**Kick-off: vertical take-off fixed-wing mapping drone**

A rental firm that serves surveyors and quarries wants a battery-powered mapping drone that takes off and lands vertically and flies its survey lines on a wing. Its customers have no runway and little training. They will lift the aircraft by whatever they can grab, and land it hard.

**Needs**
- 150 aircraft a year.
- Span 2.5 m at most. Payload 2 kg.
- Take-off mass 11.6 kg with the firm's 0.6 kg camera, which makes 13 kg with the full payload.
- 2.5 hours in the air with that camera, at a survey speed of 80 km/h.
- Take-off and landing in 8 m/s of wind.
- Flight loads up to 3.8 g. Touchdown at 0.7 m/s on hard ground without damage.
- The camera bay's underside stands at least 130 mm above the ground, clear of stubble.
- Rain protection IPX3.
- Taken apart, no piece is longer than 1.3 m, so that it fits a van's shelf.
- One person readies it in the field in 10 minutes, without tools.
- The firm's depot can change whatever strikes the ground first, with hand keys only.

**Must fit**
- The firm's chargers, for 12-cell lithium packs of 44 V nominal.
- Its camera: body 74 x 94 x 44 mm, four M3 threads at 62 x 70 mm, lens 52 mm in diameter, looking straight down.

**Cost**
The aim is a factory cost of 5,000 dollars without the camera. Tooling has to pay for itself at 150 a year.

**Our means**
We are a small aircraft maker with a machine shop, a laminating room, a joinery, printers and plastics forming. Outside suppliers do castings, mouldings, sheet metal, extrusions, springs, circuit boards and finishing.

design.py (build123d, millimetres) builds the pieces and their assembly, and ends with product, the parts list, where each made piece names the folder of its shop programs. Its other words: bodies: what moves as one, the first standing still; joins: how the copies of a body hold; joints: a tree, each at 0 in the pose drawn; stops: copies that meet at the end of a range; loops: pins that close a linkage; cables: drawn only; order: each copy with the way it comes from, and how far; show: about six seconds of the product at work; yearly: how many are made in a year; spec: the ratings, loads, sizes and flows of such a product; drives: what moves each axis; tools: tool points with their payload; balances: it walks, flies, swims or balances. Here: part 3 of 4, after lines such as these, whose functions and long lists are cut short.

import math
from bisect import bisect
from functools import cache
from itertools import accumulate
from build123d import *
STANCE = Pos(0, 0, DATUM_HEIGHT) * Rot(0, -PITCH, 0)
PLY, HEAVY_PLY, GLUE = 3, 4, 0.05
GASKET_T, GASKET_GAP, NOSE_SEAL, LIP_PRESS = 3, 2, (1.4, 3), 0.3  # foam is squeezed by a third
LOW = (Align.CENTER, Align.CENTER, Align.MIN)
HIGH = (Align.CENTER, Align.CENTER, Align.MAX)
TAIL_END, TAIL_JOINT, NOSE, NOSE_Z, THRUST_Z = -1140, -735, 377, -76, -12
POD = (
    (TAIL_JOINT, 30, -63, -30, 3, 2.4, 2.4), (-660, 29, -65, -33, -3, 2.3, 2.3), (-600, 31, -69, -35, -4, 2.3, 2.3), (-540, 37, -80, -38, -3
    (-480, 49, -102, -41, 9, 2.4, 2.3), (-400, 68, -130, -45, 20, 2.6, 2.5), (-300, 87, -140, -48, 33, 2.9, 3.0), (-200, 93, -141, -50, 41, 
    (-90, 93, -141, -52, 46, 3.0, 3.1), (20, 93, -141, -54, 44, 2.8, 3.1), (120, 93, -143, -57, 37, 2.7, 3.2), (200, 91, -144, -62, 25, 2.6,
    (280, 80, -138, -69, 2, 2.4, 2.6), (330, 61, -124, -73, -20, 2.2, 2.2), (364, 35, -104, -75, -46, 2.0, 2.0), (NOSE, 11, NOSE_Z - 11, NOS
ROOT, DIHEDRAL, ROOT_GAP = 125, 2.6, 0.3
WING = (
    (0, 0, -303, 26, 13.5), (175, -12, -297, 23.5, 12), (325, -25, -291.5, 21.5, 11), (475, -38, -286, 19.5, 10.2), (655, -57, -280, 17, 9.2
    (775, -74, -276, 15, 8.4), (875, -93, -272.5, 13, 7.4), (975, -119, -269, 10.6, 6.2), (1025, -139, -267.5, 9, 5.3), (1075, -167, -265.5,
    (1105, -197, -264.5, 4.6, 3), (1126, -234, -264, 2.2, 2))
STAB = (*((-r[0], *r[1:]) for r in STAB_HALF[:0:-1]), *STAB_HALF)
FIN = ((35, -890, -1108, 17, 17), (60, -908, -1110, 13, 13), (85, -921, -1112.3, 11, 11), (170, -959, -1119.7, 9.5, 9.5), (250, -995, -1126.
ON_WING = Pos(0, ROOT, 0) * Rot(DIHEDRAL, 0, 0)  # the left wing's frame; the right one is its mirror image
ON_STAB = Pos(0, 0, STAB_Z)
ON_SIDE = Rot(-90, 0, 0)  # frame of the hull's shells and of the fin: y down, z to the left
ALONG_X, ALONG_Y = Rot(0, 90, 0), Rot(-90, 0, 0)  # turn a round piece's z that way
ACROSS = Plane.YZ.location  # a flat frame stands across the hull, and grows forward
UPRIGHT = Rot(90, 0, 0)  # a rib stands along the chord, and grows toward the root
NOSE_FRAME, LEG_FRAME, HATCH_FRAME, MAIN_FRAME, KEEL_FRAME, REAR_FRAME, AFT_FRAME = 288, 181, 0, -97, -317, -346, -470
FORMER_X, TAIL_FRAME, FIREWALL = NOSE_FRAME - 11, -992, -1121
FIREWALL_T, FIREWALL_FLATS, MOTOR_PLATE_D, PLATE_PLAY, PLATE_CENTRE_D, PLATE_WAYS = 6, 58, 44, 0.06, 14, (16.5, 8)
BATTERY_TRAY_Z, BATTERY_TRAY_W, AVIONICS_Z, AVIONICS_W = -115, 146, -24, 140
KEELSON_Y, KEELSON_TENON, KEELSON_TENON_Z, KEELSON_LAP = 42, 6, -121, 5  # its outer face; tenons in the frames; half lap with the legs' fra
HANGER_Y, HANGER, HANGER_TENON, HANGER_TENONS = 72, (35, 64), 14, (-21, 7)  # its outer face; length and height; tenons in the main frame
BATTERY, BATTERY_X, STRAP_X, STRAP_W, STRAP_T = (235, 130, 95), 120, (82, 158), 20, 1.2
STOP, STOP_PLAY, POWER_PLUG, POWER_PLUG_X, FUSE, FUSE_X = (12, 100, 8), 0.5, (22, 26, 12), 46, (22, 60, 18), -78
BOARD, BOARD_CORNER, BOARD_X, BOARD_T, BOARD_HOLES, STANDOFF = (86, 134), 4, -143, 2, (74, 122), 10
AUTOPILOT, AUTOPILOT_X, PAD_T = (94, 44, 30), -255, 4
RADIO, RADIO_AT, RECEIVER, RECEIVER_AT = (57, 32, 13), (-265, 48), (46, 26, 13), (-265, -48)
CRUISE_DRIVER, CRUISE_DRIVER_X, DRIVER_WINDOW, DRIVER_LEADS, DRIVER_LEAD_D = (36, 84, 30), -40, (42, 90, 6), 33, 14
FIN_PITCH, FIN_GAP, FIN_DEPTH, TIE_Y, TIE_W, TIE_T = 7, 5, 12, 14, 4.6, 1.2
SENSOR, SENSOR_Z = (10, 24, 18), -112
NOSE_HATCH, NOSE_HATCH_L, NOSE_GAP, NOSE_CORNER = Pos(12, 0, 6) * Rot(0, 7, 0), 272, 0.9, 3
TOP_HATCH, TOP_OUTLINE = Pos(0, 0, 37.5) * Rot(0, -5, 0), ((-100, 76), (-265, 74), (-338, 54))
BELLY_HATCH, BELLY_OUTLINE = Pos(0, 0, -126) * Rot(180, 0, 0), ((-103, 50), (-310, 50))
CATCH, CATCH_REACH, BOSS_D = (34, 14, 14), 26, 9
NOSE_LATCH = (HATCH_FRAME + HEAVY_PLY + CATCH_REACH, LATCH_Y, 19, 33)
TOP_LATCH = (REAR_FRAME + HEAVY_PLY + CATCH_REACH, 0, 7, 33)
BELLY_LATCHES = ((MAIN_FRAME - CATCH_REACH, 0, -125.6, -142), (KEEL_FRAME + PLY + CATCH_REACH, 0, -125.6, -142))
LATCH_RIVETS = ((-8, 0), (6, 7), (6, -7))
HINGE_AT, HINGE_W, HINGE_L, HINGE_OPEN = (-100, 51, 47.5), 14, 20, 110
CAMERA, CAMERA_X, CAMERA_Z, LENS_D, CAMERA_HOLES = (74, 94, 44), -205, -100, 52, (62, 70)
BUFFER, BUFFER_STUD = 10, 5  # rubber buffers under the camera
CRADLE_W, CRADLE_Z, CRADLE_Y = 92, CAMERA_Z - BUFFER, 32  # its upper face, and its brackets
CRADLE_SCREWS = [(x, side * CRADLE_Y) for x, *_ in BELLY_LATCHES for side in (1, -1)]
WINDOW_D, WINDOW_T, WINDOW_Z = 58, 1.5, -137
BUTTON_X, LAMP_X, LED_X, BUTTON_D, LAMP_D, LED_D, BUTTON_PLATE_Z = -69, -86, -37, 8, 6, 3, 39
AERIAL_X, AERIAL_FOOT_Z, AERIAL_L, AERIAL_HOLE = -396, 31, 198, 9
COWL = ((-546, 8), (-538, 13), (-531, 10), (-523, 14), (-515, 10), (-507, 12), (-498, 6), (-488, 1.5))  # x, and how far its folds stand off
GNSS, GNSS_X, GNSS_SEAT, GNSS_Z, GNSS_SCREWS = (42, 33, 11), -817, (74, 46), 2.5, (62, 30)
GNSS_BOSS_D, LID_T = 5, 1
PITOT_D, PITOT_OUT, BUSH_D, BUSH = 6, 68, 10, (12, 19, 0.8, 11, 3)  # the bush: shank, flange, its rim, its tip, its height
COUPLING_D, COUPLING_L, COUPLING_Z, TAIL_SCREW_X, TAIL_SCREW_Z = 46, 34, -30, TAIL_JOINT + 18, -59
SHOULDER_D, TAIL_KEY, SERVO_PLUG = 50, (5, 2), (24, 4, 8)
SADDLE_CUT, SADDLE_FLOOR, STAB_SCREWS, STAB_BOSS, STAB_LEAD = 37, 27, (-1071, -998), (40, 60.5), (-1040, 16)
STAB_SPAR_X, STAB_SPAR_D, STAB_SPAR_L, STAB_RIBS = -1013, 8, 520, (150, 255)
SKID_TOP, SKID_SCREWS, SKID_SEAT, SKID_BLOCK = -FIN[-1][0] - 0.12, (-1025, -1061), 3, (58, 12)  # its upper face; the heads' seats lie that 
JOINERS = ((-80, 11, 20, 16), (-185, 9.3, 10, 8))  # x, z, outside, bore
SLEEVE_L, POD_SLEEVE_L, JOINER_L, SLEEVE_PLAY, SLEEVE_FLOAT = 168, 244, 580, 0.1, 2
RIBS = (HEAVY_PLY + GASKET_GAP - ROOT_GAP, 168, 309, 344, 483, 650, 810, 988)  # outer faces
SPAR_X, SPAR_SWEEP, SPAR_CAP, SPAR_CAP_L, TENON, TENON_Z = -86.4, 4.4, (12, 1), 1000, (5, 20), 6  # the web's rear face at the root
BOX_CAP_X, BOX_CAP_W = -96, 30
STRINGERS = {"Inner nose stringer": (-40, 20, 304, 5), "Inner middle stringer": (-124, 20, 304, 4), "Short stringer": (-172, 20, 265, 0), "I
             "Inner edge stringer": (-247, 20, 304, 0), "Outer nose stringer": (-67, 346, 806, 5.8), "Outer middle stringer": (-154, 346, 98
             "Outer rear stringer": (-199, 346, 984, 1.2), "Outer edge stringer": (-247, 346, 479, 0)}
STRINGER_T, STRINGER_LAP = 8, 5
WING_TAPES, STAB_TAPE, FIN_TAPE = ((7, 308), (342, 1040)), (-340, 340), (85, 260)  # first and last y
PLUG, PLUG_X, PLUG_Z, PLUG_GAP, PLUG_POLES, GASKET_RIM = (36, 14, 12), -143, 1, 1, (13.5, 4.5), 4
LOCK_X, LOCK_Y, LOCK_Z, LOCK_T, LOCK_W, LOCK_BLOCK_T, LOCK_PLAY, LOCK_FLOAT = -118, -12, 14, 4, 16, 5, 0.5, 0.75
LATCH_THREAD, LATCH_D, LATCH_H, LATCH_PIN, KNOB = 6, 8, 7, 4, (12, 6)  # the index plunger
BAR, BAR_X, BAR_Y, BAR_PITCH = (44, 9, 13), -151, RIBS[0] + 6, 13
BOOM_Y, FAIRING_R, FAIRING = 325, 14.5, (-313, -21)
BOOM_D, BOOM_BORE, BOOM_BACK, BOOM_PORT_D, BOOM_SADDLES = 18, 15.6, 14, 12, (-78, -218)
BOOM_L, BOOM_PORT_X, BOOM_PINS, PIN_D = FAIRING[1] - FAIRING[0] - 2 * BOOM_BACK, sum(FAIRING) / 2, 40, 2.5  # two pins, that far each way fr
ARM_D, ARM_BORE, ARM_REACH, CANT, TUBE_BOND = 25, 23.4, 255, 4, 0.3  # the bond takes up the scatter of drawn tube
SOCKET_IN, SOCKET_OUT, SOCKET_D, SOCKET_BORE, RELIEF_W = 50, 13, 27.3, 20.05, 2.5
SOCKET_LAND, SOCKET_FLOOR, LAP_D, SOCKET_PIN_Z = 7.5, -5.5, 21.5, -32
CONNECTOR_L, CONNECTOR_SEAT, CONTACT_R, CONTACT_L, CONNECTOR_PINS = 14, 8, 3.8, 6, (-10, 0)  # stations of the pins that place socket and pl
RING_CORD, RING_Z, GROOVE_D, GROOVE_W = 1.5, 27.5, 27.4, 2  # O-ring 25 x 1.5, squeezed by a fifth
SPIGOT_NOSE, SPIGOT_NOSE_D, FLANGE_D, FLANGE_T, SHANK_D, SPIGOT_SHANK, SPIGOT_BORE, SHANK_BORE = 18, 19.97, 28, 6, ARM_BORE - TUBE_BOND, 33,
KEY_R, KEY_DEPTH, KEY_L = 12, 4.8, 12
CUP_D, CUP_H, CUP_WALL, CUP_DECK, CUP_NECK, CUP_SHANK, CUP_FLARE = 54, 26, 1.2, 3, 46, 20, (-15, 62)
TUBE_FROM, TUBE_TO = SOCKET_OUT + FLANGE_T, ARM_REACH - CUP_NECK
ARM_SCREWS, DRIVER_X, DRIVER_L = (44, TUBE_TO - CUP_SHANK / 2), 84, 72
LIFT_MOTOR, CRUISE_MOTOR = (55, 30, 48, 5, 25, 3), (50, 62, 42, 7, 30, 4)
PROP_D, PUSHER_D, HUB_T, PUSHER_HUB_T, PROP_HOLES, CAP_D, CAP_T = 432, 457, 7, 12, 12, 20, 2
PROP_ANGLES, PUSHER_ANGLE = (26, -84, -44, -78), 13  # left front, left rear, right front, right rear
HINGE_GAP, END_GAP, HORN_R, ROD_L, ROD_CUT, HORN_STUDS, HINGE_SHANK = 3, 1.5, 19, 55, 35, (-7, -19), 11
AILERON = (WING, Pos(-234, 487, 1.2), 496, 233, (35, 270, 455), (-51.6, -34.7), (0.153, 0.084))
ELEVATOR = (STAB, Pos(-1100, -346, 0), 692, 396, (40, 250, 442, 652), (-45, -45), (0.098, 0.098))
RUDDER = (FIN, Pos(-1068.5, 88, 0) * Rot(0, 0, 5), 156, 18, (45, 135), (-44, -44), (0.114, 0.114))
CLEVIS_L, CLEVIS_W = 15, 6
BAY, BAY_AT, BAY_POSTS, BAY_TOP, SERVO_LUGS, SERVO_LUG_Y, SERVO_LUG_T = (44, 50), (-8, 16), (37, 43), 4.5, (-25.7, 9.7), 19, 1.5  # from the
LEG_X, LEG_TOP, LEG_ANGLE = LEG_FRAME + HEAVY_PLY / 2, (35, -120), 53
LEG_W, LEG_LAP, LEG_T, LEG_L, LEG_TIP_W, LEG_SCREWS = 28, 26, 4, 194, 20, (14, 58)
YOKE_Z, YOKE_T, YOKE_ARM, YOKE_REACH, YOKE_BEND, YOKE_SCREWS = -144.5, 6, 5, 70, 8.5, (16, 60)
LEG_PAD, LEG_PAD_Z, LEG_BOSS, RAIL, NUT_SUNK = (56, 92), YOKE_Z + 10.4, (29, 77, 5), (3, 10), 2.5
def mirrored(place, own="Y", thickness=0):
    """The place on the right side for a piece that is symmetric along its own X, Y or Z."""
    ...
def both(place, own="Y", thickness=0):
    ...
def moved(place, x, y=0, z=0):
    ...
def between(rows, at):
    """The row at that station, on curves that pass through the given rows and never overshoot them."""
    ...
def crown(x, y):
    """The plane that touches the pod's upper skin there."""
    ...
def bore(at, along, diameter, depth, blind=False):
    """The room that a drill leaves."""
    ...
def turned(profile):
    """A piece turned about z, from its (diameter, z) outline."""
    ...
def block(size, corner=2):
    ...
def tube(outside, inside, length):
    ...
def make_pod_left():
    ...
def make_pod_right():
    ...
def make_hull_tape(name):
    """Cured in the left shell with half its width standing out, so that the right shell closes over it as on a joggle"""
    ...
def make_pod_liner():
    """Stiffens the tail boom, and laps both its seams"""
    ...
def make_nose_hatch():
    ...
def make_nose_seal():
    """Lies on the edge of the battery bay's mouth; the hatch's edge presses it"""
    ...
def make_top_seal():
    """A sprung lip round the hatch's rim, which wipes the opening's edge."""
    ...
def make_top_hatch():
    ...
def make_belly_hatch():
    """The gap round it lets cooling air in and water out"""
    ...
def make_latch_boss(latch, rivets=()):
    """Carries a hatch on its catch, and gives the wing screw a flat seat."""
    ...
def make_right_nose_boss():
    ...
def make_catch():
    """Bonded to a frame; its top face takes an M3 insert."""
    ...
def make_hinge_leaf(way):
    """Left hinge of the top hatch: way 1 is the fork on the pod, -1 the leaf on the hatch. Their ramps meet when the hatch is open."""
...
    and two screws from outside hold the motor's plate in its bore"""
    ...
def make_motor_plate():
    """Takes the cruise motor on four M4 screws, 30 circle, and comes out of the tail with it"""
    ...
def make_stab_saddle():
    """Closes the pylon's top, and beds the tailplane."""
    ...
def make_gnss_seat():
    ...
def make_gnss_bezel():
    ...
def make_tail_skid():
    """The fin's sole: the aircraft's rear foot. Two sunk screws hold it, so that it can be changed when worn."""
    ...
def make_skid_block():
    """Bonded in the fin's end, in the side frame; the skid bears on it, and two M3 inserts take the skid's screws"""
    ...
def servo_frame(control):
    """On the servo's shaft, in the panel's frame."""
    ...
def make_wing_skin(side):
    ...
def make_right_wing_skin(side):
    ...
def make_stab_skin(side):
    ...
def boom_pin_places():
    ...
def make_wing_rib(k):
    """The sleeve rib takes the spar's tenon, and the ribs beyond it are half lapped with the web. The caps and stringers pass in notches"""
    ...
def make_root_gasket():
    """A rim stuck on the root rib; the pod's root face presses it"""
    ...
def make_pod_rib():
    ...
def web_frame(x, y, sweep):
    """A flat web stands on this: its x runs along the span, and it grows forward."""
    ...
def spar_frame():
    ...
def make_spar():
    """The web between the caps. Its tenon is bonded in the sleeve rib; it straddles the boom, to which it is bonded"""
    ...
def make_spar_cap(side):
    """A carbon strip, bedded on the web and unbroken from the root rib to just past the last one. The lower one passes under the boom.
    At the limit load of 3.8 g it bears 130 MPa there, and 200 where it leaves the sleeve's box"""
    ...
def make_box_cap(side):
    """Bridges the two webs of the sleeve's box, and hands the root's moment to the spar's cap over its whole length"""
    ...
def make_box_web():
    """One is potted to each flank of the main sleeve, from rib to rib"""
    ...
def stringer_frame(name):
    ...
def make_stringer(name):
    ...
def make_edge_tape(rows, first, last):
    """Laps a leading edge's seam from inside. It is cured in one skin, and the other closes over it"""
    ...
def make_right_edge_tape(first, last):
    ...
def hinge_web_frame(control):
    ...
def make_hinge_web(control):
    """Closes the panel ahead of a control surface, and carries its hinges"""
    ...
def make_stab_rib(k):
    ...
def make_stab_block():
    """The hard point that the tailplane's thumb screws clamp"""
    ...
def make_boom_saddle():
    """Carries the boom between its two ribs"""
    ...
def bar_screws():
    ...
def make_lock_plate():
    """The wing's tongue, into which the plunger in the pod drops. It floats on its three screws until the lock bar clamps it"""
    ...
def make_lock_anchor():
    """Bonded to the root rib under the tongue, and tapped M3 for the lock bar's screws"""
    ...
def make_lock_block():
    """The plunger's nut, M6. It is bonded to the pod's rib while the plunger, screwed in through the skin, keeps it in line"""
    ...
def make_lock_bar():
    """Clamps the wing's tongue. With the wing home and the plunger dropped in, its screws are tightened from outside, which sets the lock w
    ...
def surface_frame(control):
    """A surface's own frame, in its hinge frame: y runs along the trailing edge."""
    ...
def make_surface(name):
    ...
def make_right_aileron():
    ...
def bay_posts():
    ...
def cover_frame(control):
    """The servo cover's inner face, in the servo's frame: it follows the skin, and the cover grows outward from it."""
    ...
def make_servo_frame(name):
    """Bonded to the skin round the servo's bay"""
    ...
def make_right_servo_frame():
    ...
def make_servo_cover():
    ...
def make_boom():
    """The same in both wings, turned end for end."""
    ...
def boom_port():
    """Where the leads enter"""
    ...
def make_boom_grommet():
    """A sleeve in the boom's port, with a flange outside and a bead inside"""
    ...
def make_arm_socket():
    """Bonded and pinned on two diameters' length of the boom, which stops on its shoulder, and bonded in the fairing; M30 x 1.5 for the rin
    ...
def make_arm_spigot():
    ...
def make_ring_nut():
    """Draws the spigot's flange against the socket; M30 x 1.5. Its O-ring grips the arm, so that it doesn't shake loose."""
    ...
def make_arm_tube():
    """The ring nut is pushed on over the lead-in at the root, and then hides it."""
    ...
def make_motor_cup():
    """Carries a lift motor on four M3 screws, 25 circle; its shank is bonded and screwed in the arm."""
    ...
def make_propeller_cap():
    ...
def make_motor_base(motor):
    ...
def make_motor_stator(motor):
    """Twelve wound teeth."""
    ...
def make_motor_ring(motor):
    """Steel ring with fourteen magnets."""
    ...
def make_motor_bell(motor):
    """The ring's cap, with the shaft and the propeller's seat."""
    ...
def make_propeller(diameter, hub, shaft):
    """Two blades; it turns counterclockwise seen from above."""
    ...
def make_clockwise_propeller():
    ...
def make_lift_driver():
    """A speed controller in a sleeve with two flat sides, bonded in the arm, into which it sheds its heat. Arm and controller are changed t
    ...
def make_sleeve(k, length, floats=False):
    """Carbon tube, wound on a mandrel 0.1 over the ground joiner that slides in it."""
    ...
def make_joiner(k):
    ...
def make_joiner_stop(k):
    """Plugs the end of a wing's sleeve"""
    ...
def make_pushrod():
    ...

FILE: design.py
def make_arm_plug(pins):
    """In a coupling's frame. The signal contacts lie to one side, so it mates one way only; the sleeves are sprung, and the faces stay apart."""
    face, way = (SOCKET_OUT - SPIGOT_NOSE, 1) if pins else (SOCKET_OUT - SPIGOT_NOSE - PLUG_GAP, -1)
    with BuildPart() as plug:
        add(turned([(0, face), (SPIGOT_BORE - 0.1, face), (SPIGOT_BORE - 0.1, face + way * CONNECTOR_SEAT), (SPIGOT_BORE - 2, face + way * CONNECTOR_SEAT), (SPIGOT_BORE - 2, face + way * CONNECTOR_L), (0, face + way * CONNECTOR_L)]))
        for places, radius in ((((CONTACT_R, 0), (-CONTACT_R, 0)), 1.75), (((1.5, 4.6), (-1.5, 4.6)), 0.6)):
            with Locations((0, 0, face)), Locations(*places):
                Cylinder(radius + 0.25 * (not pins), CONTACT_L, align=HIGH, mode=Mode.ADD if pins else Mode.SUBTRACT)
        add(bore((0, -SPIGOT_BORE / 2, CONNECTOR_PINS[pins]), (0, 1, 0), 2 + GLUE, 4.6), mode=Mode.SUBTRACT)
    return plug.part


def make_root_plug(pins):
    """Four power contacts and twelve for signals, which float in the housing; it mates along z, and the faces stay apart."""
    face = Plane.XY.offset(0 if pins else -PLUG_GAP)
    with BuildPart() as plug:
        with BuildSketch(face):
            RectangleRounded(PLUG[0], PLUG[2], 2)
        extrude(amount=PLUG[1] if pins else -PLUG[1])
        for places, radius in (([(side * x, 0) for x in PLUG_POLES for side in (1, -1)], 2.25), ([(side * x, y) for x in (1.5, 7.5, 10.5) for side in (1, -1) for y in (-3.8, 3.8)], 0.5)):
            with Locations(face), Locations(*places):
                Cylinder(radius + 0.4 * (not pins), 7.5, align=HIGH, mode=Mode.ADD if pins else Mode.SUBTRACT)
    return plug.part


def make_root_latch():
    """The body of the index plunger that locks a wing; its collar is bedded in sealant in the pod's skin."""
    with BuildPart() as body:
        add(turned([(LATCH_PIN + 0.1, -LOCK_BLOCK_T), (LATCH_THREAD, -LOCK_BLOCK_T), (LATCH_THREAD, 0), (LATCH_D, 0), (LATCH_D, LATCH_H), (LATCH_PIN + 0.1, LATCH_H)]))
        with Locations((0, 0, LATCH_H)), GridLocations(LATCH_D + 1, 0, 2, 1):
            Box(2, LATCH_D, 2.5, align=HIGH, mode=Mode.SUBTRACT)  # spanner flats
    return body.part


def make_root_knob():
    """The plunger's sprung pin, with the knob that draws it."""
    tip, (diameter, height) = -LOCK_BLOCK_T - LOCK_PLAY - LOCK_T, KNOB
    return turned([(0, tip), (LATCH_PIN - 1.2, tip), (LATCH_PIN, tip + 0.6), (LATCH_PIN, LATCH_H), (LATCH_D, LATCH_H), (LATCH_D, LATCH_H + 1.5), (diameter, LATCH_H + 3),
                   (diameter, LATCH_H + height - 1), (diameter - 3, LATCH_H + height), (0, LATCH_H + height)])


def make_servo_case():
    with BuildPart() as case:
        with Locations((-8, SERVO_LUG_Y)):
            Box(30, 30, 10)
            chamfer(case.edges().filter_by(Axis.Y), 0.8)
            Box(40.4, 9, SERVO_LUG_T)
        with Locations(*[(x, SERVO_LUG_Y) for x in SERVO_LUGS]):
            Cylinder(1.2, 2, mode=Mode.SUBTRACT)
        with Locations(Pos(0, 2.6, 0) * ALONG_Y):
            Cylinder(4.2, 2, align=LOW)
            Cylinder(2.55, 8, align=LOW, mode=Mode.SUBTRACT)
    return case.part


def make_servo_arm():
    """The splined output with its arm."""
    with BuildPart() as arm:
        with BuildSketch(Plane.XZ):
            Circle(3.6)
            Polygon((-3.5, 0), (-2.4, -HORN_R), (2.4, -HORN_R), (3.5, 0), align=None)
            with Locations((0, -HORN_R)):
                Circle(2.4)
                Circle(1.04, mode=Mode.SUBTRACT)
        extrude(amount=0.8, both=True)
        with Locations(ALONG_Y):
            Cylinder(3.6, 2.5, align=LOW)
            Cylinder(2.5, 10.5, align=LOW)
    return arm.part


def make_horn():
    front, back = HORN_STUDS
    with BuildPart() as horn:
        with BuildSketch(Plane.XZ):
            Polygon((back - 2, -6), (back - 2, -8.5), (-1.4, -HORN_R - 2), (1.9, -HORN_R + 1.4), (front + 2, -6), align=None)
            with Locations((0, -HORN_R)):
                Circle(2.45)
                Circle(1.04, mode=Mode.SUBTRACT)
        extrude(amount=0.8, both=True)
        with Locations((front, 0, 0.5), (back, 0, 0.5)):
            Cylinder(1.5, 8.5, align=HIGH)
    return horn.part


def make_clevis():
    """Its pin is an M2 screw, tapped in the far cheek; the rod screws into its shank."""
    with BuildPart() as clevis:
        with BuildSketch(Plane.XZ):
            Circle(2.2)
            Rectangle(CLEVIS_L, 4.4, align=(Align.MIN, Align.CENTER))
        extrude(amount=CLEVIS_W / 2, both=True)
        Box(16, 1.9, 6, mode=Mode.SUBTRACT)
        with Locations(ALONG_Y):
            Cylinder(1, CLEVIS_W, mode=Mode.SUBTRACT)
        with Locations(Pos(9, 0, 0) * ALONG_X):
            Cylinder(1, 7, align=LOW, mode=Mode.SUBTRACT)
    return clevis.part


def make_hinge_point(fork):
    """One half of a pinned hinge with round shanks."""
    way = 1 if fork else -1
    with BuildPart() as half:
        with Locations(Rot(0, 90 * way, 0)):
            Cylinder(1.22, HINGE_SHANK, align=LOW)
        with Locations(ALONG_Y):
            Cylinder(1.25, 3.4 if fork else 1.3)
        if fork:
            Box(3.6, 1.4, 4, mode=Mode.SUBTRACT)
        else:
            with Locations((0, 1.65), (0, -1.65)):
                Box(3.6, 2, 4, mode=Mode.SUBTRACT)
        with Locations(ALONG_Y):
            Cylinder(0.45 if fork else 0.48, 3.4, mode=Mode.ADD if fork else Mode.SUBTRACT)
    return half.part


def make_strap(across, height, width, thickness):
    """A band that is drawn tight round a tray and what lies on it."""
    with BuildPart() as strap:
        with BuildSketch(Plane.YZ):
            with Locations((0, (height + PLY) / 2)):
                RectangleRounded(across + 2 * thickness, height + PLY + 2 * thickness, thickness)
                Rectangle(across, height + PLY, mode=Mode.SUBTRACT)
        extrude(amount=width / 2, both=True)
    return strap.part


def make_cable_tie():
    with BuildPart() as tie:
        add(make_strap(CRUISE_DRIVER[0], CRUISE_DRIVER[2] - FIN_DEPTH, TIE_W, TIE_T))
        Box(TIE_W + 3, 8, 5, align=HIGH)  # its head
    return tie.part


def make_buffer():
    """A stud above, and a tapped plate below."""
    return turned([(0, 5), (3, 5), (3, 0), (BUFFER, 0), (BUFFER, BUFFER), (3, BUFFER), (3, BUFFER + BUFFER_STUD), (0, BUFFER + BUFFER_STUD)])


def make_battery():
    with BuildPart() as pack:
        Box(*BATTERY, align=LOW)
        fillet(pack.edges(), 4)
        with Locations((POWER_PLUG_X - BATTERY_X, 0, BATTERY[2] + POWER_PLUG[2] / 2)):
            Box(*POWER_PLUG, align=(Align.MIN, Align.CENTER, Align.CENTER))  # anti-spark socket
            with Locations(Pos(0, 6.5, 0) * ALONG_X, Pos(0, -6.5, 0) * ALONG_X):
                Cylinder(4, 13, align=LOW, mode=Mode.SUBTRACT)
    return pack.part


def make_battery_plug():
    with BuildPart() as plug:
        Box(*POWER_PLUG[:2], POWER_PLUG[2] - 1, align=(Align.MAX, Align.CENTER, Align.CENTER))
        fillet(plug.edges().filter_by(Axis.X), 3)
        with Locations(Pos(0, 6.5, 0) * ALONG_X, Pos(0, -6.5, 0) * ALONG_X):
            Cylinder(4.02, 12, align=LOW)
    return plug.part


def make_autopilot():
    with BuildPart() as case:
        add(block((*AUTOPILOT[:2], 16), 4))
        with Locations((8, 0, 0)):
            add(block((38, 38, AUTOPILOT[2]), 4))
        with Locations(*[(x, y, 16) for x in (-36, -22, 37) for y in (-11, 11)]):
            Box(5, 14, 8, mode=Mode.SUBTRACT)  # keyed sockets
    return case.part


def make_camera():
    with BuildPart() as camera:
        add(block(CAMERA, 5))
        Cylinder(LENS_D / 2, 26, align=HIGH)
        with GridLocations(*CAMERA_HOLES, 2, 2):
            Cylinder(1.5, 6, align=LOW, mode=Mode.SUBTRACT)
    return camera.part


def make_cruise_driver():
    """Its fins stand out through the belly, along the airstream; its leads leave from its back"""
    with BuildPart() as driver:
        add(block(CRUISE_DRIVER))
        with Locations((0, 0, CRUISE_DRIVER[2])), GridLocations(0, FIN_PITCH, 1, 11):
            Box(CRUISE_DRIVER[0], FIN_GAP, FIN_DEPTH, align=HIGH, mode=Mode.SUBTRACT)
    return driver.part


def make_panel_fitting(diameter, head, height):
    return turned([(0, -12), (diameter, -12), (diameter, 0), (head, 0), (head, height / 2), (head * 0.6, height), (0, height)])


def make_aerial():
    """A coupling nut, a knuckle, a tapered sleeve and a thin whip."""
    return turned([(0, 7), (6.35, 7), (6.35, 0), (12, 0), (13, 2), (13, 14), (11.5, 15), (11.5, 17), (13, 18), (13, 36), (11, 44), (9.5, 138), (6.5, 152), (5.5, AERIAL_L - 2), (3.5, AERIAL_L), (0, AERIAL_L)])

def make_pitot():
    return turned([(1.5, -30), (PITOT_D, -30), (PITOT_D, 32), (4.2, 38), (4.2, PITOT_OUT - 2), (2.5, PITOT_OUT), (1.5, PITOT_OUT)])


def make_screw(diameter, length, head, height, key, dome=False):
    """A socket screw with a cap or button head, or without a key a cross-recessed one with a pan head."""
    with BuildPart() as screw:
        top = [(head, height * 0.3), (head * 0.85, height * 0.7), (head * 0.55, height)] if dome else [(head, height * 0.9), (head * 0.9, height)]
        add(turned([(0, -length), (diameter * 0.76, -length), (diameter, diameter * 0.12 - length), (diameter, 0), (head, 0), *top, (0, height)]))
        with BuildSketch(Plane.XY.offset(height)):
            if key:
                RegularPolygon(key / 2, 6, major_radius=False)
            else:
                Rectangle(head * 0.5, 0.5)
                Rectangle(0.5, head * 0.5)
        extrude(amount=-height * 0.55, mode=Mode.SUBTRACT)
    return screw.part


def cap_screw(diameter, length):
    return make_screw(diameter, length, *{2: (3.8, 2, 1.5), 3: (5.5, 3, 2.5), 4: (7, 4, 3)}[diameter])


def button_screw(diameter, length):
    return make_screw(diameter, length, *{3: (5.7, 1.65, 2), 4: (7.6, 2.2, 2.5)}[diameter], dome=True)


def tapping_screw(length):
    return make_screw(2.2, length, 4.2, 1.8, 0, dome=True)


def make_thumb_screw(length, collar=6):
    """DIN 464, M4."""
    with BuildPart() as screw:
        add(turned([(0, -length), (3.1, -length), (4, 0.5 - length), (4, 0), (8, 0), (8, collar), (15, collar), (16, collar + 0.5), (16, collar + 3), (15, collar + 3.5), (0, collar + 3.5)]))
        with Locations((0, 0, collar + 2)), PolarLocations(8.2, 18):
            Cylinder(0.6, 5, mode=Mode.SUBTRACT)
    return screw.part


def make_wing_screw(length):
    with BuildPart() as screw:
        add(turned([(0, -length), (2.3, -length), (3, 0.4 - length), (3, 0), (6.5, 0), (5, 4), (0, 4)]))
        with BuildSketch(Plane.XZ):
            with Locations((0, 5.5)):
                SlotOverall(13, 6)
        extrude(amount=0.9, both=True)
    return screw.part


def make_nut(diameter, flats, height):
    with BuildPart() as nut:
        with BuildSketch():
            RegularPolygon(flats / 2, 6, major_radius=False)
            Circle(diameter / 2, mode=Mode.SUBTRACT)
        extrude(amount=height)
    return nut.part


def make_insert(diameter, length):
    return turned([(diameter, 0), (diameter + 1, 0), (diameter + 1, -length), (diameter, -length)])


def make_o_ring():
    with BuildPart() as ring:
        Torus((ARM_D + RING_CORD) / 2, RING_CORD / 2)
    return ring.part


def make_pin(diameter, length):
    return turned([(0, 0), (0.8 * diameter, 0), (diameter, 0.1 * diameter), (diameter, length - 0.1 * diameter), (0.8 * diameter, length), (0, length)])


# ---------------------------------------------------------------- places, on the floor; left before right

FLIP = Rot(180, 0, 0)
BACKWARD = Rot(0, -90, 0)  # turns a round piece's z aft
SIDE, WING_L, TAILPLANE = STANCE * ON_SIDE, STANCE * ON_WING, STANCE * ON_STAB
WING_R = mirrored(WING_L)


def spot(x, y=0, z=0):
    return STANCE * Pos(x, y, z)


def on_wings(places, own="Y", thickness=0):
    return [*(WING_L * p for p in places), *(mirrored(WING_L * p, own, thickness) for p in places)]


def on_controls(places, own="Y", thickness=0):
    """Left aileron, right aileron, elevator, rudder."""
    return [*on_wings(places(AILERON), own, thickness), *(TAILPLANE * p for p in places(ELEVATOR)), *(SIDE * p for p in places(RUDDER))]


def ribs_at(y, thickness=PLY):
    return on_wings([Pos(0, y, 0) * UPRIGHT], "Z", thickness)


def stringers_at(name):
    return on_wings([stringer_frame(name)], "Z", STRINGER_T)


def horn_frame(control):
    return control[1] * Pos(0, control[3], 0)


def clevis_frames(control):
    return [servo_frame(control) * Pos(0, 0, -HORN_R) * Rot(0, 0, 180), horn_frame(control) * Pos(0, 0, -HORN_R)]


def latch_screws(latch, rivets):
    return [STANCE * crown(latch[0] + dx, latch[1] + dy) for dx, dy in rivets]


def bearing_seats(motor):
    return [Pos(0, 0, 0.5), Pos(0, 0, motor[1] - 11)]


ARMS = on_wings([Pos(x, BOOM_Y, 0) * Rot(-CANT - DIHEDRAL, 0, 0) * Rot(0, 0, turn) for x, turn in zip(FAIRING[::-1], (0, 180))])
MOTORS = [arm * Pos(ARM_REACH, 0, CUP_H / 2) for arm in ARMS]
ROTORS = [motor * Rot(0, 0, angle) for motor, angle in zip(MOTORS, PROP_ANGLES)]
PROPS = [rotor * Pos(0, 0, LIFT_MOTOR[1]) for rotor in ROTORS]
# The couplings of the counterclockwise rotors are keyed half a turn from the others, so an arm at the wrong corner only goes on with its motor hanging down
HALF_TURNED = (False, True, True, False)
COUPLINGS = [arm * Rot(180 * half_turned, 0, 0) * ALONG_X for arm, half_turned in zip(ARMS, HALF_TURNED)]
CRUISE = spot(FIREWALL, 0, THRUST_Z) * BACKWARD
PUSHER = CRUISE * Rot(0, 0, PUSHER_ANGLE - 90) * Pos(0, 0, CRUISE_MOTOR[1] + PUSHER_HUB_T)
LEGS = both(STANCE * leg_frame(), "X")
LEG_BOLTS = [leg * Pos(side * LEG_SCREWS[0] / 2, LEG_SCREWS[1], 0) for leg in LEGS for side in (1, -1)]
FEET = both(STANCE * foot_frame(), "X")
ROOT_PLUGS = on_wings([Pos(PLUG_X, 0, PLUG_Z) * ALONG_Y], "X")
TAIL_PLUG = spot(TAIL_JOINT + COUPLING_L + 0.3, 0, COUPLING_Z) * Rot(0, 0, 180) * ACROSS
CATCHES = [*both(spot(*NOSE_LATCH[:3])), spot(*TOP_LATCH[:3]), spot(*BELLY_LATCHES[0][:3]) * Rot(0, 180, 0), spot(*BELLY_LATCHES[1][:3]) * FLIP,
           *(spot(x, y, CRADLE_Z) * (Rot(0, 180, 0) if x > CAMERA_X else FLIP) for x, y in CRADLE_SCREWS)]
BUFFERS = [spot(CAMERA_X, 0, CRADLE_Z) * place for place in GridLocations(*CAMERA_HOLES, 2, 2)]
NOSE_BOSS_SCREWS = [side for place in latch_screws(NOSE_LATCH, LATCH_RIVETS) for side in both(place)]
TOP_BOSS_SCREWS = latch_screws(TOP_LATCH, LATCH_RIVETS[1:])
HATCH_HINGES = both(spot(*HINGE_AT) * Pos(0, -HINGE_W / 2, 0) * ALONG_Y)
HINGES = on_controls(lambda c: [c[1] * Pos(0, s, 0) for s in c[4]])
HORNS = on_controls(lambda c: [horn_frame(c)])
SERVOS = on_controls(lambda c: [servo_frame(c)])
CLEVISES = on_controls(clevis_frames)
CLEVIS_PINS = [place * Pos(0, CLEVIS_W / 2, 0) * ALONG_Y for place in CLEVISES]
YOKE_BOLTS = [spot(x, y, YOKE_Z) * FLIP for x, y in yoke_screws()]
FIREWALL_BOLTS = both(spot(FIREWALL + FIREWALL_T / 2, FIREWALL_FLATS / 2, THRUST_Z) * ALONG_Y)
KNOB_SEATS = on_wings([Pos(LOCK_X, LOCK_Y, LOCK_Z + LOCK_T + LOCK_PLAY + LOCK_BLOCK_T)])
BOOMS = on_wings([Pos(FAIRING[0] + BOOM_BACK, BOOM_Y, 0) * ALONG_X], "Z", BOOM_L)
SPAR_CAPS, BOX_CAPS = on_wings([spar_frame()], "Z", SPAR_CAP[0]), on_wings([web_frame(BOX_CAP_X, 0, 0)], "Z", BOX_CAP_W)
BOX_WEBS = on_wings([web_frame(JOINERS[0][0] + side * (JOINERS[0][2] / 2 + 1 + GLUE + PLY / 2) - PLY / 2, 0, 0) for side in (1, -1)], "Z", PLY)
LUGS = on_controls(lambda c: [servo_frame(c) * Pos(x, SERVO_LUG_Y, 0) * FLIP for x in SERVO_LUGS])
BATTERY_TOP, SERVO_PLUG_AT = BATTERY_TRAY_Z + PLY + BATTERY[2], (STAB_LEAD[0] + 6, SERVO_PLUG[1] / 2 - STAB_LEAD[1] - 3.45, SADDLE_FLOOR + 1)
TRAY_TOP, BOARD_Z = AVIONICS_Z + PLY, AVIONICS_Z + PLY + STANDOFF

if __name__ == "__main__":
    short_screw, lug_screw, hatch_screw, long_screw, plain_m3 = button_screw(3, 8), make_screw(2, 5, 4, 1.6, 0, dome=True), tapping_screw(6.5), tapping_screw(9.5), button_screw(3, 5)
    catch, insert_m3, insert_m4, bearing = make_catch(), make_insert(3, 4), make_insert(4, 6), tube(16, 8, 5)
    pod_rib, wing_ribs, stab_ribs = make_pod_rib(), [make_wing_rib(k) for k in range(len(RIBS))], [make_stab_rib(k) for k in range(len(STAB_RIBS))]
    spar, aileron_web, boom, saddle, lock_plate, lock_block, lock_bar = make_spar(), make_hinge_web(AILERON), make_boom(), make_boom_saddle(), make_lock_plate(), make_lock_block(), make_lock_bar()
    socket, spigot, ring_nut, arm_tube, cup, cap, lift_driver = make_arm_socket(), make_arm_spigot(), make_ring_nut(), make_arm_tube(), make_motor_cup(), make_propeller_cap(), make_lift_driver()
    base, stator, ring, bell = make_motor_base(LIFT_MOTOR), make_motor_stator(LIFT_MOTOR), make_motor_ring(LIFT_MOTOR), make_motor_bell(LIFT_MOTOR)
    servo, servo_arm, horn, clevis, cover = make_servo_case(), make_servo_arm(), make_horn(), make_clevis(), make_servo_cover()
    fork, tongue, clockwise = make_hinge_point(True), make_hinge_point(False), make_clockwise_propeller()
    root_socket, root_plug, arm_socket, arm_plug = make_root_plug(False), make_root_plug(True), make_arm_plug(False), make_arm_plug(True)
    leg, standoff, small_nut, gasket, grommet = make_leg(), make_nut(3, 5.5, STANDOFF), make_nut(2, 4, 1.6), make_root_gasket(), make_boom_grommet()
    keelson, hanger, box_web, lock_anchor, stringers = make_keelson(), make_sleeve_hanger(), make_box_web(), make_lock_anchor(), {name: make_stringer(name) for name in STRINGERS}
    spar_caps, box_caps = ({side: make(side) for side in (1, -1)} for make in (make_spar_cap, make_box_cap))
    assembly = Compound(children=[
        SIDE * make_pod_left(),  # Pod left-1
        SIDE * make_pod_right(),  # Pod right-1
        STANCE * make_hull_tape("Nose keel tape"),  # Nose keel tape-1
        STANCE * make_hull_tape("Nose spine tape"),  # Nose spine tape-1
        STANCE * make_hull_tape("Front keel tape"),  # Front keel tape-1
        STANCE * make_hull_tape("Middle keel tape"),  # Middle keel tape-1
        STANCE * make_hull_tape("Aft keel tape"),  # Aft keel tape-1
        STANCE * make_hull_tape("Aft spine tape"),  # Aft spine tape-1
        STANCE * make_pod_liner(),  # Pod liner-1
        spot(NOSE_FRAME) * ACROSS * make_nose_frame(),  # Nose frame-1
        spot(LEG_FRAME) * ACROSS * make_leg_frame(),  # Leg frame-1
        spot(HATCH_FRAME) * ACROSS * make_hatch_frame(),  # Hatch frame-1
        spot(MAIN_FRAME) * ACROSS * make_main_frame(),  # Main frame-1
        spot(KEEL_FRAME) * ACROSS * make_keel_frame(),  # Keel frame-1
        spot(REAR_FRAME) * ACROSS * make_rear_frame(),  # Rear frame-1
        spot(AFT_FRAME) * ACROSS * make_aft_frame(),  # Aft frame-1
        *[place * keelson for place in both(spot(0, KEELSON_Y) * UPRIGHT, "Z", HEAVY_PLY)],  # Keelson
        *[place * hanger for place in both(spot(0, HANGER_Y) * UPRIGHT, "Z", HEAVY_PLY)],  # Sleeve hanger
        spot(0, 0, BATTERY_TRAY_Z) * make_battery_tray(),  # Battery tray-1
        spot(0, 0, AVIONICS_Z) * make_avionics_tray(),  # Avionics tray-1
        *[spot(BATTERY_X + end * (BATTERY[0] / 2 + STOP_PLAY + STOP[0] / 2), 0, BATTERY_TRAY_Z + PLY) * make_battery_stop() for end in (1, -1)],  # Battery stop
        *[place * pod_rib for place in ribs_at(pod_rib_y(), HEAVY_PLY)],  # Pod rib
        *[place * Pos(0, 0, -LOCK_BLOCK_T) * lock_block for place in (KNOB_SEATS[0], mirrored(KNOB_SEATS[0], "X"))],  # Lock block
        spot(JOINERS[0][0], -POD_SLEEVE_L / 2, JOINERS[0][1]) * ALONG_Y * make_sleeve(0, POD_SLEEVE_L),  # Main pod sleeve-1
        spot(JOINERS[1][0], -POD_SLEEVE_L / 2, JOINERS[1][1]) * ALONG_Y * make_sleeve(1, POD_SLEEVE_L),  # Rear pod sleeve-1
        spot(JOINERS[0][0], -JOINER_L / 2, JOINERS[0][1]) * ALONG_Y * make_joiner(0),  # Main joiner-1
        spot(JOINERS[1][0], -JOINER_L / 2, JOINERS[1][1]) * ALONG_Y * make_joiner(1),  # Rear joiner-1
        *[place * root_socket for place in (*ROOT_PLUGS, TAIL_PLUG)],  # Harness socket
        *[place * root_plug for place in (*ROOT_PLUGS, TAIL_PLUG)],  # Harness plug
        *[place * make_root_latch() for place in KNOB_SEATS],  # Root latch
        *[place * make_root_knob() for place in KNOB_SEATS],  # Root knob

        STANCE * NOSE_HATCH * make_nose_hatch(),  # Nose hatch-1
        STANCE * NOSE_HATCH * make_nose_seal(),  # Nose seal-1
        spot(FORMER_X) * ACROSS * make_hatch_former(),  # Hatch former-1
        spot(FORMER_X, 0, hatch_pin()) * ALONG_X * make_pin(3, 14),  # Hatch pin-1
        STANCE * make_latch_boss(NOSE_LATCH, LATCH_RIVETS),  # Left nose boss-1
        STANCE * make_right_nose_boss(),  # Right nose boss-1
        STANCE * TOP_HATCH * make_top_hatch(),  # Top hatch-1
        STANCE * make_top_seal(),  # Top seal-1
        STANCE * make_latch_boss(TOP_LATCH, LATCH_RIVETS[1:]),  # Top boss-1
        *[place * hatch_screw for place in NOSE_BOSS_SCREWS],  # Nose boss screw
        *[place * hatch_screw for place in TOP_BOSS_SCREWS],  # Top boss screw
        STANCE * make_hinge_leaf(1),  # Left hinge fork-1
        STANCE * make_right_hinge_leaf(1),  # Right hinge fork-1
        STANCE * make_hinge_leaf(-1),  # Left hinge leaf-1
        STANCE * make_right_hinge_leaf(-1),  # Right hinge leaf-1
        *[place * make_pin(2, HINGE_W) for place in HATCH_HINGES],  # Hinge pin
        STANCE * BELLY_HATCH * make_belly_hatch(),  # Belly hatch-1
        STANCE * make_latch_boss(BELLY_LATCHES[0]),  # Front belly boss-1
        STANCE * make_latch_boss(BELLY_LATCHES[1]),  # Rear belly boss-1
        *[place * Pos(-CATCH_REACH, 0, 0) * catch for place in CATCHES],  # Catch
        *[place * insert_m3 for place in CATCHES],  # Catch insert
        *[place * make_wing_screw(20) for place in (*both(spot(*NOSE_LATCH[:2], NOSE_LATCH[3])), *(spot(x, y, seat) * FLIP for x, y, _, seat in BELLY_LATCHES))],  # Hatch screw
        spot(*TOP_LATCH[:2], TOP_LATCH[3]) * make_wing_screw(30),  # Top hatch screw-1

        spot(BATTERY_X, 0, BATTERY_TRAY_Z + PLY) * make_battery(),  # Battery-1
        spot(POWER_PLUG_X, 0, BATTERY_TOP + POWER_PLUG[2] / 2) * make_battery_plug(),  # Battery plug-1
        spot(FUSE_X, 0, BATTERY_TRAY_Z + PLY) * block(FUSE, 5),  # Fuse-1
        *[spot(x, 0, BATTERY_TRAY_Z) * make_strap(*BATTERY[1:], STRAP_W, STRAP_T) for x in STRAP_X],  # Battery strap
        spot(BOARD_X, 0, BOARD_Z) * make_power_board(),  # Power board-1
        *[spot(x, y, TRAY_TOP) * standoff for x, y in board_screws()],  # Standoff
        *[spot(x, y, AVIONICS_Z) * FLIP * short_screw for x, y in board_screws()],  # Standoff screw
        *[spot(x, y, BOARD_Z + BOARD_T) * plain_m3 for x, y in board_screws()],  # Board screw
        spot(AUTOPILOT_X, 0, TRAY_TOP) * make_autopilot_pad(),  # Autopilot pad-1
        spot(AUTOPILOT_X, 0, TRAY_TOP + PAD_T) * make_autopilot(),  # Autopilot-1
        spot(*RADIO_AT, TRAY_TOP) * block(RADIO),  # Data radio-1
        spot(*RECEIVER_AT, TRAY_TOP) * block(RECEIVER),  # Control receiver-1
        spot(CRUISE_DRIVER_X, 0, BATTERY_TRAY_Z) * FLIP * make_cruise_driver(),  # Cruise driver-1
        *[spot(CRUISE_DRIVER_X, side * TIE_Y, BATTERY_TRAY_Z + PLY) * FLIP * Rot(0, 0, 90) * make_cable_tie() for side in (1, -1)],  # Driver tie
        spot(NOSE_FRAME + PLY + SENSOR[0] / 2, 0, SENSOR_Z) * block(SENSOR, 1),  # Airspeed sensor-1
        spot(NOSE, 0, NOSE_Z) * ALONG_X * make_pitot_bush(),  # Pitot bush-1
        spot(NOSE, 0, NOSE_Z) * ALONG_X * make_pitot(),  # Pitot tube-1
        STANCE * make_aerial_foot(),  # Aerial foot-1
        spot(AERIAL_X, 0, AERIAL_FOOT_Z - 16) * turned([(0, 0), (6.35, 0), (6.35, 23), (0, 23)]),  # Aerial socket-1
        spot(AERIAL_X, 0, AERIAL_FOOT_Z) * make_aerial(),  # Aerial-1
        STANCE * make_button_plate(),  # Button plate-1
        spot(BUTTON_X, 0, between(POD, BUTTON_X)[4] + 0.1) * make_panel_fitting(BUTTON_D, 11, 2.5),  # Arming button-1
        spot(LAMP_X, 0, between(POD, LAMP_X)[4] + 0.1) * make_panel_fitting(LAMP_D, 8, 2),  # Buzzer-1
        spot(LED_X, 0, between(POD, LED_X)[4] + 0.1) * make_panel_fitting(LED_D, 4.5, 1.5),  # Status lamp-1
        STANCE * make_outlet_cowl(),  # Outlet cowl-1
        spot(COWL[0][0] + 11, 0, -2) * make_outlet_filter(),  # Outlet filter-1
        spot(0, 0, CRADLE_Z - HEAVY_PLY) * make_camera_cradle(),  # Camera cradle-1
        *[place * Pos(0, 0, HEAVY_PLY) * short_screw for place in CATCHES[-4:]],  # Cradle screw
        *[place * make_buffer() for place in BUFFERS],  # Camera buffer
        spot(CAMERA_X, 0, CAMERA_Z) * make_camera(),  # Camera-1
        *[place * Pos(0, 0, -HEAVY_PLY) * FLIP * short_screw for place in BUFFERS],  # Camera screw
        STANCE * make_window_ring(),  # Window ring-1
        spot(CAMERA_X, 0, WINDOW_Z) * turned([(0, 0), (WINDOW_D, 0), (WINDOW_D, WINDOW_T), (0, WINDOW_T)]),  # Camera window-1

        STANCE * make_leg_pad(),  # Leg pad-1
        *[spot(x, y, LEG_PAD_Z - NUT_SUNK) * make_nut(4, 7, 5) for x, y in yoke_screws()],  # Yoke nut
        spot(LEG_X) * ACROSS * make_leg_yoke(),  # Leg yoke-1
        *[place * Pos(0, 0, YOKE_T) * button_screw(4, 20) for place in YOKE_BOLTS],  # Yoke screw
        *[place * Pos(0, -LEG_L, 0) * leg for place in FEET],  # Leg
        *[place * Pos(0, 0, YOKE_ARM) * button_screw(4, 16) for place in LEG_BOLTS],  # Leg screw
        *[place * Pos(0, 0, -LEG_T) * FLIP * make_nut(4, 7, 5) for place in LEG_BOLTS],  # Leg nut
        FEET[0] * make_foot(),  # Left foot-1
        FEET[1] * make_right_foot(),  # Right foot-1

        STANCE * make_tail_socket(),  # Tail socket-1
        STANCE * make_tail_spigot(),  # Tail spigot-1
        spot(TAIL_JOINT + 0.1 - GASKET_GAP) * ACROSS * make_tail_gasket(),  # Tail gasket-1
        spot(TAIL_SCREW_X, 0, COUPLING_Z - COUPLING_D / 2 + 0.2) * FLIP * insert_m4,  # Tail insert-1
        spot(TAIL_SCREW_X, 0, TAIL_SCREW_Z) * FLIP * make_thumb_screw(12),  # Tail knob-1
        SIDE * make_tail_left(),  # Tail left-1
        SIDE * make_tail_right(),  # Tail right-1
        STANCE * make_tail_liner(),  # Tail liner-1
        SIDE * make_edge_tape(FIN, *FIN_TAPE),  # Fin tape-1
        spot(TAIL_FRAME) * ACROSS * make_tail_frame(),  # Tail frame-1
        spot(FIREWALL) * ACROSS * make_firewall(),  # Firewall-1
        spot(FIREWALL, 0, THRUST_Z) * ACROSS * make_motor_plate(),  # Motor plate-1
        *[place * button_screw(3, 12) for place in FIREWALL_BOLTS],  # Firewall screw
        STANCE * make_stab_saddle(),  # Tailplane saddle-1
        *[spot(x, 0, STAB_BOSS[0]) * insert_m4 for x in STAB_SCREWS],  # Saddle insert
        spot(*SERVO_PLUG_AT) * block(SERVO_PLUG, 0.5),  # Elevator plug-1
        STANCE * make_gnss_seat(),  # Satellite seat-1
        spot(GNSS_X, 0, GNSS_Z - GNSS[2]) * block(GNSS),  # Satellite receiver-1
        spot(GNSS_X, 0, GNSS_Z) * make_gnss_bezel(),  # Satellite bezel-1
        *[spot(x, y, GNSS_Z + LID_T) * long_screw for x, y in gnss_screws()],  # Seat screw
        STANCE * make_tail_skid(),  # Tail skid-1
        SIDE * make_skid_block(),  # Skid block-1
        *[spot(x, 0, SKID_TOP) * FLIP * insert_m3 for x in SKID_SCREWS],  # Skid insert
        *[spot(x, 0, SKID_TOP - SKID_SEAT) * FLIP * short_screw for x in SKID_SCREWS],  # Skid screw
        SIDE * hinge_web_frame(RUDDER) * make_hinge_web(RUDDER),  # Rudder web-1
        SIDE * RUDDER[1] * surface_frame(RUDDER) * make_surface("rudder"),  # Rudder-1
        SERVOS[3] * make_servo_frame("rudder"),  # Rudder servo frame-1
        CRUISE * make_motor_base(CRUISE_MOTOR),  # Cruise motor base-1
        CRUISE * make_motor_stator(CRUISE_MOTOR),  # Cruise motor stator-1
        *[CRUISE * place * bearing for place in bearing_seats(CRUISE_MOTOR)],  # Cruise motor bearing
        CRUISE * make_motor_ring(CRUISE_MOTOR),  # Cruise motor magnet ring-1
        CRUISE * make_motor_bell(CRUISE_MOTOR),  # Cruise motor bell-1
        *[CRUISE * Pos(x, y, -FIREWALL_T) * FLIP * cap_screw(4, 12) for x, y in motor_screws(CRUISE_MOTOR)],  # Cruise motor screw
        PUSHER * FLIP * make_propeller(PUSHER_D, PUSHER_HUB_T, 8),  # Pusher propeller-1
        PUSHER * tube(16, 8.4, 1.6),  # Pusher washer-1
        PUSHER * Pos(0, 0, 1.6) * make_nut(8, 13, 9.2),  # Pusher nut-1

        TAILPLANE * make_stab_skin(1),  # Tailplane upper skin-1
        TAILPLANE * make_stab_skin(-1),  # Tailplane lower skin-1
        TAILPLANE * make_edge_tape(STAB, *STAB_TAPE),  # Tailplane tape-1
        TAILPLANE * make_stab_block(),  # Tailplane block-1
        TAILPLANE * Pos(STAB_SPAR_X, -STAB_SPAR_L / 2, 0) * ALONG_Y * tube(STAB_SPAR_D, STAB_SPAR_D - 2, STAB_SPAR_L),  # Tailplane spar-1
        *[place * stab_ribs[0] for place in both(TAILPLANE * Pos(0, STAB_RIBS[0], 0) * UPRIGHT, "Z", PLY)],  # Inner tailplane rib
        *[place * stab_ribs[1] for place in both(TAILPLANE * Pos(0, STAB_RIBS[1], 0) * UPRIGHT, "Z", PLY)],  # Outer tailplane rib
        TAILPLANE * hinge_web_frame(ELEVATOR) * make_hinge_web(ELEVATOR),  # Elevator web-1
        TAILPLANE * ELEVATOR[1] * surface_frame(ELEVATOR) * make_surface("elevator"),  # Elevator-1
        SERVOS[2] * make_servo_frame("elevator"),  # Elevator servo frame-1
        *[spot(x, 0, STAB_BOSS[1]) * make_thumb_screw(25) for x in STAB_SCREWS],  # Tailplane knob

        WING_L * make_wing_skin(1),  # Left upper skin-1
        WING_L * make_wing_skin(-1),  # Left lower skin-1
        WING_R * make_right_wing_skin(1),  # Right upper skin-1
        WING_R * make_right_wing_skin(-1),  # Right lower skin-1

        WING_L * make_edge_tape(WING, *WING_TAPES[0]),  # Left inner tape-1
        WING_L * make_edge_tape(WING, *WING_TAPES[1]),  # Left outer tape-1
        WING_R * make_right_edge_tape(*WING_TAPES[0]),  # Right inner tape-1
        WING_R * make_right_edge_tape(*WING_TAPES[1]),  # Right outer tape-1
        *[place * spar for place in on_wings([spar_frame()], "Z", PLY)],  # Spar
        *[place * spar_caps[1] for place in SPAR_CAPS],  # Upper spar cap
        *[place * spar_caps[-1] for place in SPAR_CAPS],  # Lower spar cap
        *[place * box_caps[1] for place in BOX_CAPS],  # Upper box cap
        *[place * box_caps[-1] for place in BOX_CAPS],  # Lower box cap
        *[place * box_web for place in BOX_WEBS],  # Box web
        *[place * stringers["Inner nose stringer"] for place in stringers_at("Inner nose stringer")],  # Inner nose stringer
        *[place * stringers["Inner middle stringer"] for place in stringers_at("Inner middle stringer")],  # Inner middle stringer
        *[place * stringers["Short stringer"] for place in stringers_at("Short stringer")],  # Short stringer
        *[place * stringers["Inner rear stringer"] for place in stringers_at("Inner rear stringer")],  # Inner rear stringer
        *[place * stringers["Inner edge stringer"] for place in stringers_at("Inner edge stringer")],  # Inner edge stringer
        *[place * stringers["Outer nose stringer"] for place in stringers_at("Outer nose stringer")],  # Outer nose stringer
        *[place * stringers["Outer middle stringer"] for place in stringers_at("Outer middle stringer")],  # Outer middle stringer
        *[place * stringers["Outer rear stringer"] for place in stringers_at("Outer rear stringer")],  # Outer rear stringer
        *[place * stringers["Outer edge stringer"] for place in stringers_at("Outer edge stringer")],  # Outer edge stringer
        *[place * wing_ribs[0] for place in ribs_at(RIBS[0], HEAVY_PLY)],  # Root rib
        *[place * gasket for place in ribs_at(RIBS[0] - HEAVY_PLY, GASKET_T)],  # Root gasket
        *[place * wing_ribs[1] for place in ribs_at(RIBS[1])],  # Sleeve rib
        *[place * wing_ribs[2] for place in ribs_at(RIBS[2])],  # Inner boom rib
        *[place * wing_ribs[3] for place in ribs_at(RIBS[3])],  # Outer boom rib
        *[place * wing_ribs[4] for place in ribs_at(RIBS[4])],  # Middle rib
        *[place * wing_ribs[5] for place in ribs_at(RIBS[5])],  # Inner servo rib
        *[place * wing_ribs[6] for place in ribs_at(RIBS[6])],  # Outer servo rib
        *[place * wing_ribs[7] for place in ribs_at(RIBS[7])],  # Tip rib
        *[place * aileron_web for place in on_wings([hinge_web_frame(AILERON)], "Z", PLY)],  # Aileron web
        *[place * make_sleeve(0, SLEEVE_L) for place in both(spot(JOINERS[0][0], ROOT + 0.5, JOINERS[0][1]) * ALONG_Y)],  # Main wing sleeve
        *[place * make_sleeve(1, SLEEVE_L, floats=True) for place in both(spot(JOINERS[1][0], ROOT + 0.5, JOINERS[1][1]) * ALONG_Y)],  # Rear wing sleeve
        *[place * make_joiner_stop(0) for place in both(spot(JOINERS[0][0], JOINER_L / 2 + 0.5, JOINERS[0][1]) * ALONG_Y)],  # Main joiner stop
        *[place * make_joiner_stop(1) for place in both(spot(JOINERS[1][0], JOINER_L / 2 + 0.5, JOINERS[1][1]) * ALONG_Y)],  # Rear joiner stop
        *[place * lock_anchor for place in on_wings([Pos(0, 0, LOCK_Z - LOCK_T)], "Z", LOCK_T)],  # Lock anchor
        *[place * lock_plate for place in on_wings([Pos(0, 0, LOCK_Z)], "Z", LOCK_T)],  # Lock plate
        *[place * lock_bar for place in on_wings([Pos(BAR_X, BAR_Y, LOCK_Z + LOCK_T)])],  # Lock bar
        *[place * button_screw(3, 20) for place in on_wings([Pos(x, BAR_Y, LOCK_Z + LOCK_T + BAR[2]) for x in bar_screws()])],  # Lock bar screw
        *[place * boom for place in BOOMS],  # Boom
        *[place * Pos(boom_port()[0]) * UPRIGHT * grommet for place in BOOMS],  # Boom grommet
        *[place * make_pin(PIN_D, 40) for place in on_wings([Pos(x, BOOM_Y - 20, 0) * ALONG_Y for x in boom_pin_places()])],  # Boom pin
        *[place * saddle for place in on_wings([Pos(x, BOOM_Y, 0) * ACROSS for x in BOOM_SADDLES], "X")],  # Boom saddle
        WING_L * AILERON[1] * surface_frame(AILERON) * make_surface("aileron"),  # Left aileron-1
        mirrored(WING_L * AILERON[1] * surface_frame(AILERON)) * make_right_aileron(),  # Right aileron-1
        SERVOS[0] * make_servo_frame("aileron"),  # Left servo frame-1
        SERVOS[1] * make_right_servo_frame(),  # Right servo frame-1

        *[place * servo for place in on_controls(lambda c: [servo_frame(c)], "Z")],  # Servo case
        *[place * servo_arm for place in on_controls(lambda c: [servo_frame(c)], "X")],  # Servo arm
        *[place * Pos(0, 0, -SERVO_LUG_T / 2) * make_insert(2, 3) for place in LUGS],  # Servo insert
        *[place * Pos(0, 0, SERVO_LUG_T / 2) * lug_screw for place in LUGS],  # Servo screw
        *[place * cover for place in on_controls(lambda c: [servo_frame(c) * cover_frame(c)], "Z", 1)],  # Servo cover
        *[place * long_screw for place in on_controls(lambda c: [servo_frame(c) * cover_frame(c) * Pos(x, y, 1) for x, y in bay_posts()])],  # Cover screw
        *[place * fork for place in HINGES],  # Hinge fork
        *[place * tongue for place in HINGES],  # Hinge tongue
        *[place * horn for place in HORNS],  # Horn
        *[place * Pos((ROD_L + ROD_CUT) / 2, 0, -HORN_R) * ALONG_X * make_pushrod() for place in HORNS],  # Pushrod
        *[place * clevis for place in CLEVISES],  # Clevis
        *[place * Pos(CLEVIS_L, 0, 0) * ALONG_X * small_nut for place in CLEVISES],  # Pushrod nut
        *[place * cap_screw(2, 10) for place in CLEVIS_PINS],  # Clevis screw
        *[place * Pos(0, 0, -CLEVIS_W) * FLIP * make_nut(2, 4, 2.2) for place in CLEVIS_PINS],  # Clevis nut

        *[place * socket for place in COUPLINGS],  # Arm socket
        *[place * Pos(0, -10, SOCKET_PIN_Z) * ALONG_Y * make_pin(PIN_D, 20) for place in COUPLINGS],  # Socket pin
        *[place * arm_socket for place in COUPLINGS],  # Boom connector
        *[place * Pos(0, 0.3 - SPIGOT_NOSE_D / 2, z) * ALONG_Y * make_pin(2, 6) for place in COUPLINGS for z in CONNECTOR_PINS],  # Connector pin
        *[place * arm_plug for place in COUPLINGS],  # Arm connector
        *[place * spigot for place in COUPLINGS],  # Arm spigot
        *[place * Pos(KEY_R, 0, SOCKET_OUT + KEY_DEPTH - KEY_L) * make_pin(2, KEY_L) for place in COUPLINGS],  # Key pin
        *[arm * ALONG_X * ring_nut for arm in ARMS],  # Ring nut
        *[arm * ALONG_X * Pos(0, 0, RING_Z) * make_o_ring() for arm in ARMS],  # Nut ring
        *[arm * Pos(TUBE_FROM, 0, 0) * ALONG_X * arm_tube for arm in ARMS],  # Arm tube
        *[arm * Pos(x, 0, ARM_D / 2) * plain_m3 for arm in ARMS for x in ARM_SCREWS],  # Arm screw
        *[arm * Pos(DRIVER_X, 0, 0) * ALONG_X * lift_driver for arm in ARMS],  # Lift driver
        *[arm * Pos(ARM_REACH, 0, 0) * cup for arm in ARMS],  # Motor cup
        *[place * base for place in MOTORS],  # Lift motor base
        *[place * stator for place in MOTORS],  # Lift motor stator
        *[motor * place * bearing for motor in MOTORS for place in bearing_seats(LIFT_MOTOR)],  # Lift motor bearing
        *[place * ring for place in ROTORS],  # Lift motor magnet ring
        *[place * bell for place in ROTORS],  # Lift motor bell
        *[motor * Pos(x, y, -CUP_DECK) * FLIP * short_screw for motor in MOTORS for x, y in motor_screws(LIFT_MOTOR)],  # Motor screw
        *[PROPS[k] * clockwise for k in (0, 3)],  # Clockwise propeller
        *[PROPS[k] * make_propeller(PROP_D, HUB_T, 4) for k in (1, 2)],  # Counterclockwise propeller
        *[place * Pos(0, 0, HUB_T) * cap for place in PROPS],  # Propeller cap
        *[place * Pos(side * PROP_HOLES / 2, 0, HUB_T + CAP_T) * button_screw(3, 12) for place in PROPS for side in (1, -1)],  # Propeller screw
    ])

# ---------------------------------------------------------------- product


def point(place, x=0, y=0, z=0):
    return [round(v, 3) for v in moved(place, x, y, z)]


def way(place, x=0, y=0, z=0):
    return [round(v, 6) for v in (moved(place, x, y, z) - place.position).normalized()]


def copies(name, *numbers):
    return [f"{name}-{n}" for n in numbers]


def share(name, k, each):
    """The copies of that name on the k-th limb."""
    return copies(name, *range(each * (k - 1) + 1, each * k + 1))


def made(material, finish, *names, **more):
    return {name: {"folder": name.lower().replace(" ", "_"), "material": material, "finish": finish, **more} for name in names}


def standard(part, *names, **more):
    return {name: {"bought": part, **more} for name in names}


def unit(name, sold_as, material, finish, grams, *threads, **more):
    return {name: {"bought": sold_as, "material": material, "finish": finish, "grams": grams, **({"threads": list(threads)} if threads else {}), **more}}


def thread(male, d, pitch, start, end):
    return {"male": male, "d": d, "pitch": pitch, "from": list(start), "to": list(end)}


def motor_unit(name, sold_as, motor, grams, *bell_threads):
    feet = [thread(False, motor[5], {3: 0.5, 4: 0.7}[motor[5]], (x, y, 0), (x, y, motor[3])) for x, y in motor_screws(motor)]
    return {**unit(f"{name} base", sold_as, ALLOY, "aluminium", grams[0], *feet), **unit(f"{name} stator", sold_as, "copper", "copper", grams[1]),
            **unit(f"{name} bearing", sold_as, "bearing steel 100Cr6", "steel", 4), **unit(f"{name} magnet ring", sold_as, "mild steel S235", "black paint", grams[2]),
            **unit(f"{name} bell", sold_as, ALLOY, "aluminium", grams[3], *bell_threads)}


def joined(how, first, *others):
    return [[first, other, how] for other in others]


def put(names, place, x=0, y=0, z=0):
    """It comes from that far off, in the frame `place`."""
    return {"put": [names] if isinstance(names, str) else names, "from": way(place, x, y, z), "travel": round(math.hypot(x, y, z), 1)}


def led(names, place, *moves):
    """Its way out, in several straight moves."""
    return {"put": [names] if isinstance(names, str) else names, "path": [[round(v, 3) for v in moved(place, *move) - place.position] for move in moves]}


def group(name, first, *steps):
    return {"group": name, "steps": [{"put": [first]}, *steps]}


ALLOY, CARBON, BLACK, WHITE = "aluminium 7075-T6", "carbon fibre", "black anodised", "white paint"
RIB_NAMES = ("Root rib", "Sleeve rib", "Inner boom rib", "Outer boom rib", "Middle rib", "Inner servo rib", "Outer servo rib", "Tip rib")
POD_FRAMES = ("Nose frame", "Leg frame", "Hatch frame", "Main frame", "Keel frame", "Rear frame", "Aft frame")
HANDS, CORNERS = ("Left", "Right"), ("left front", "left rear", "right front", "right rear")
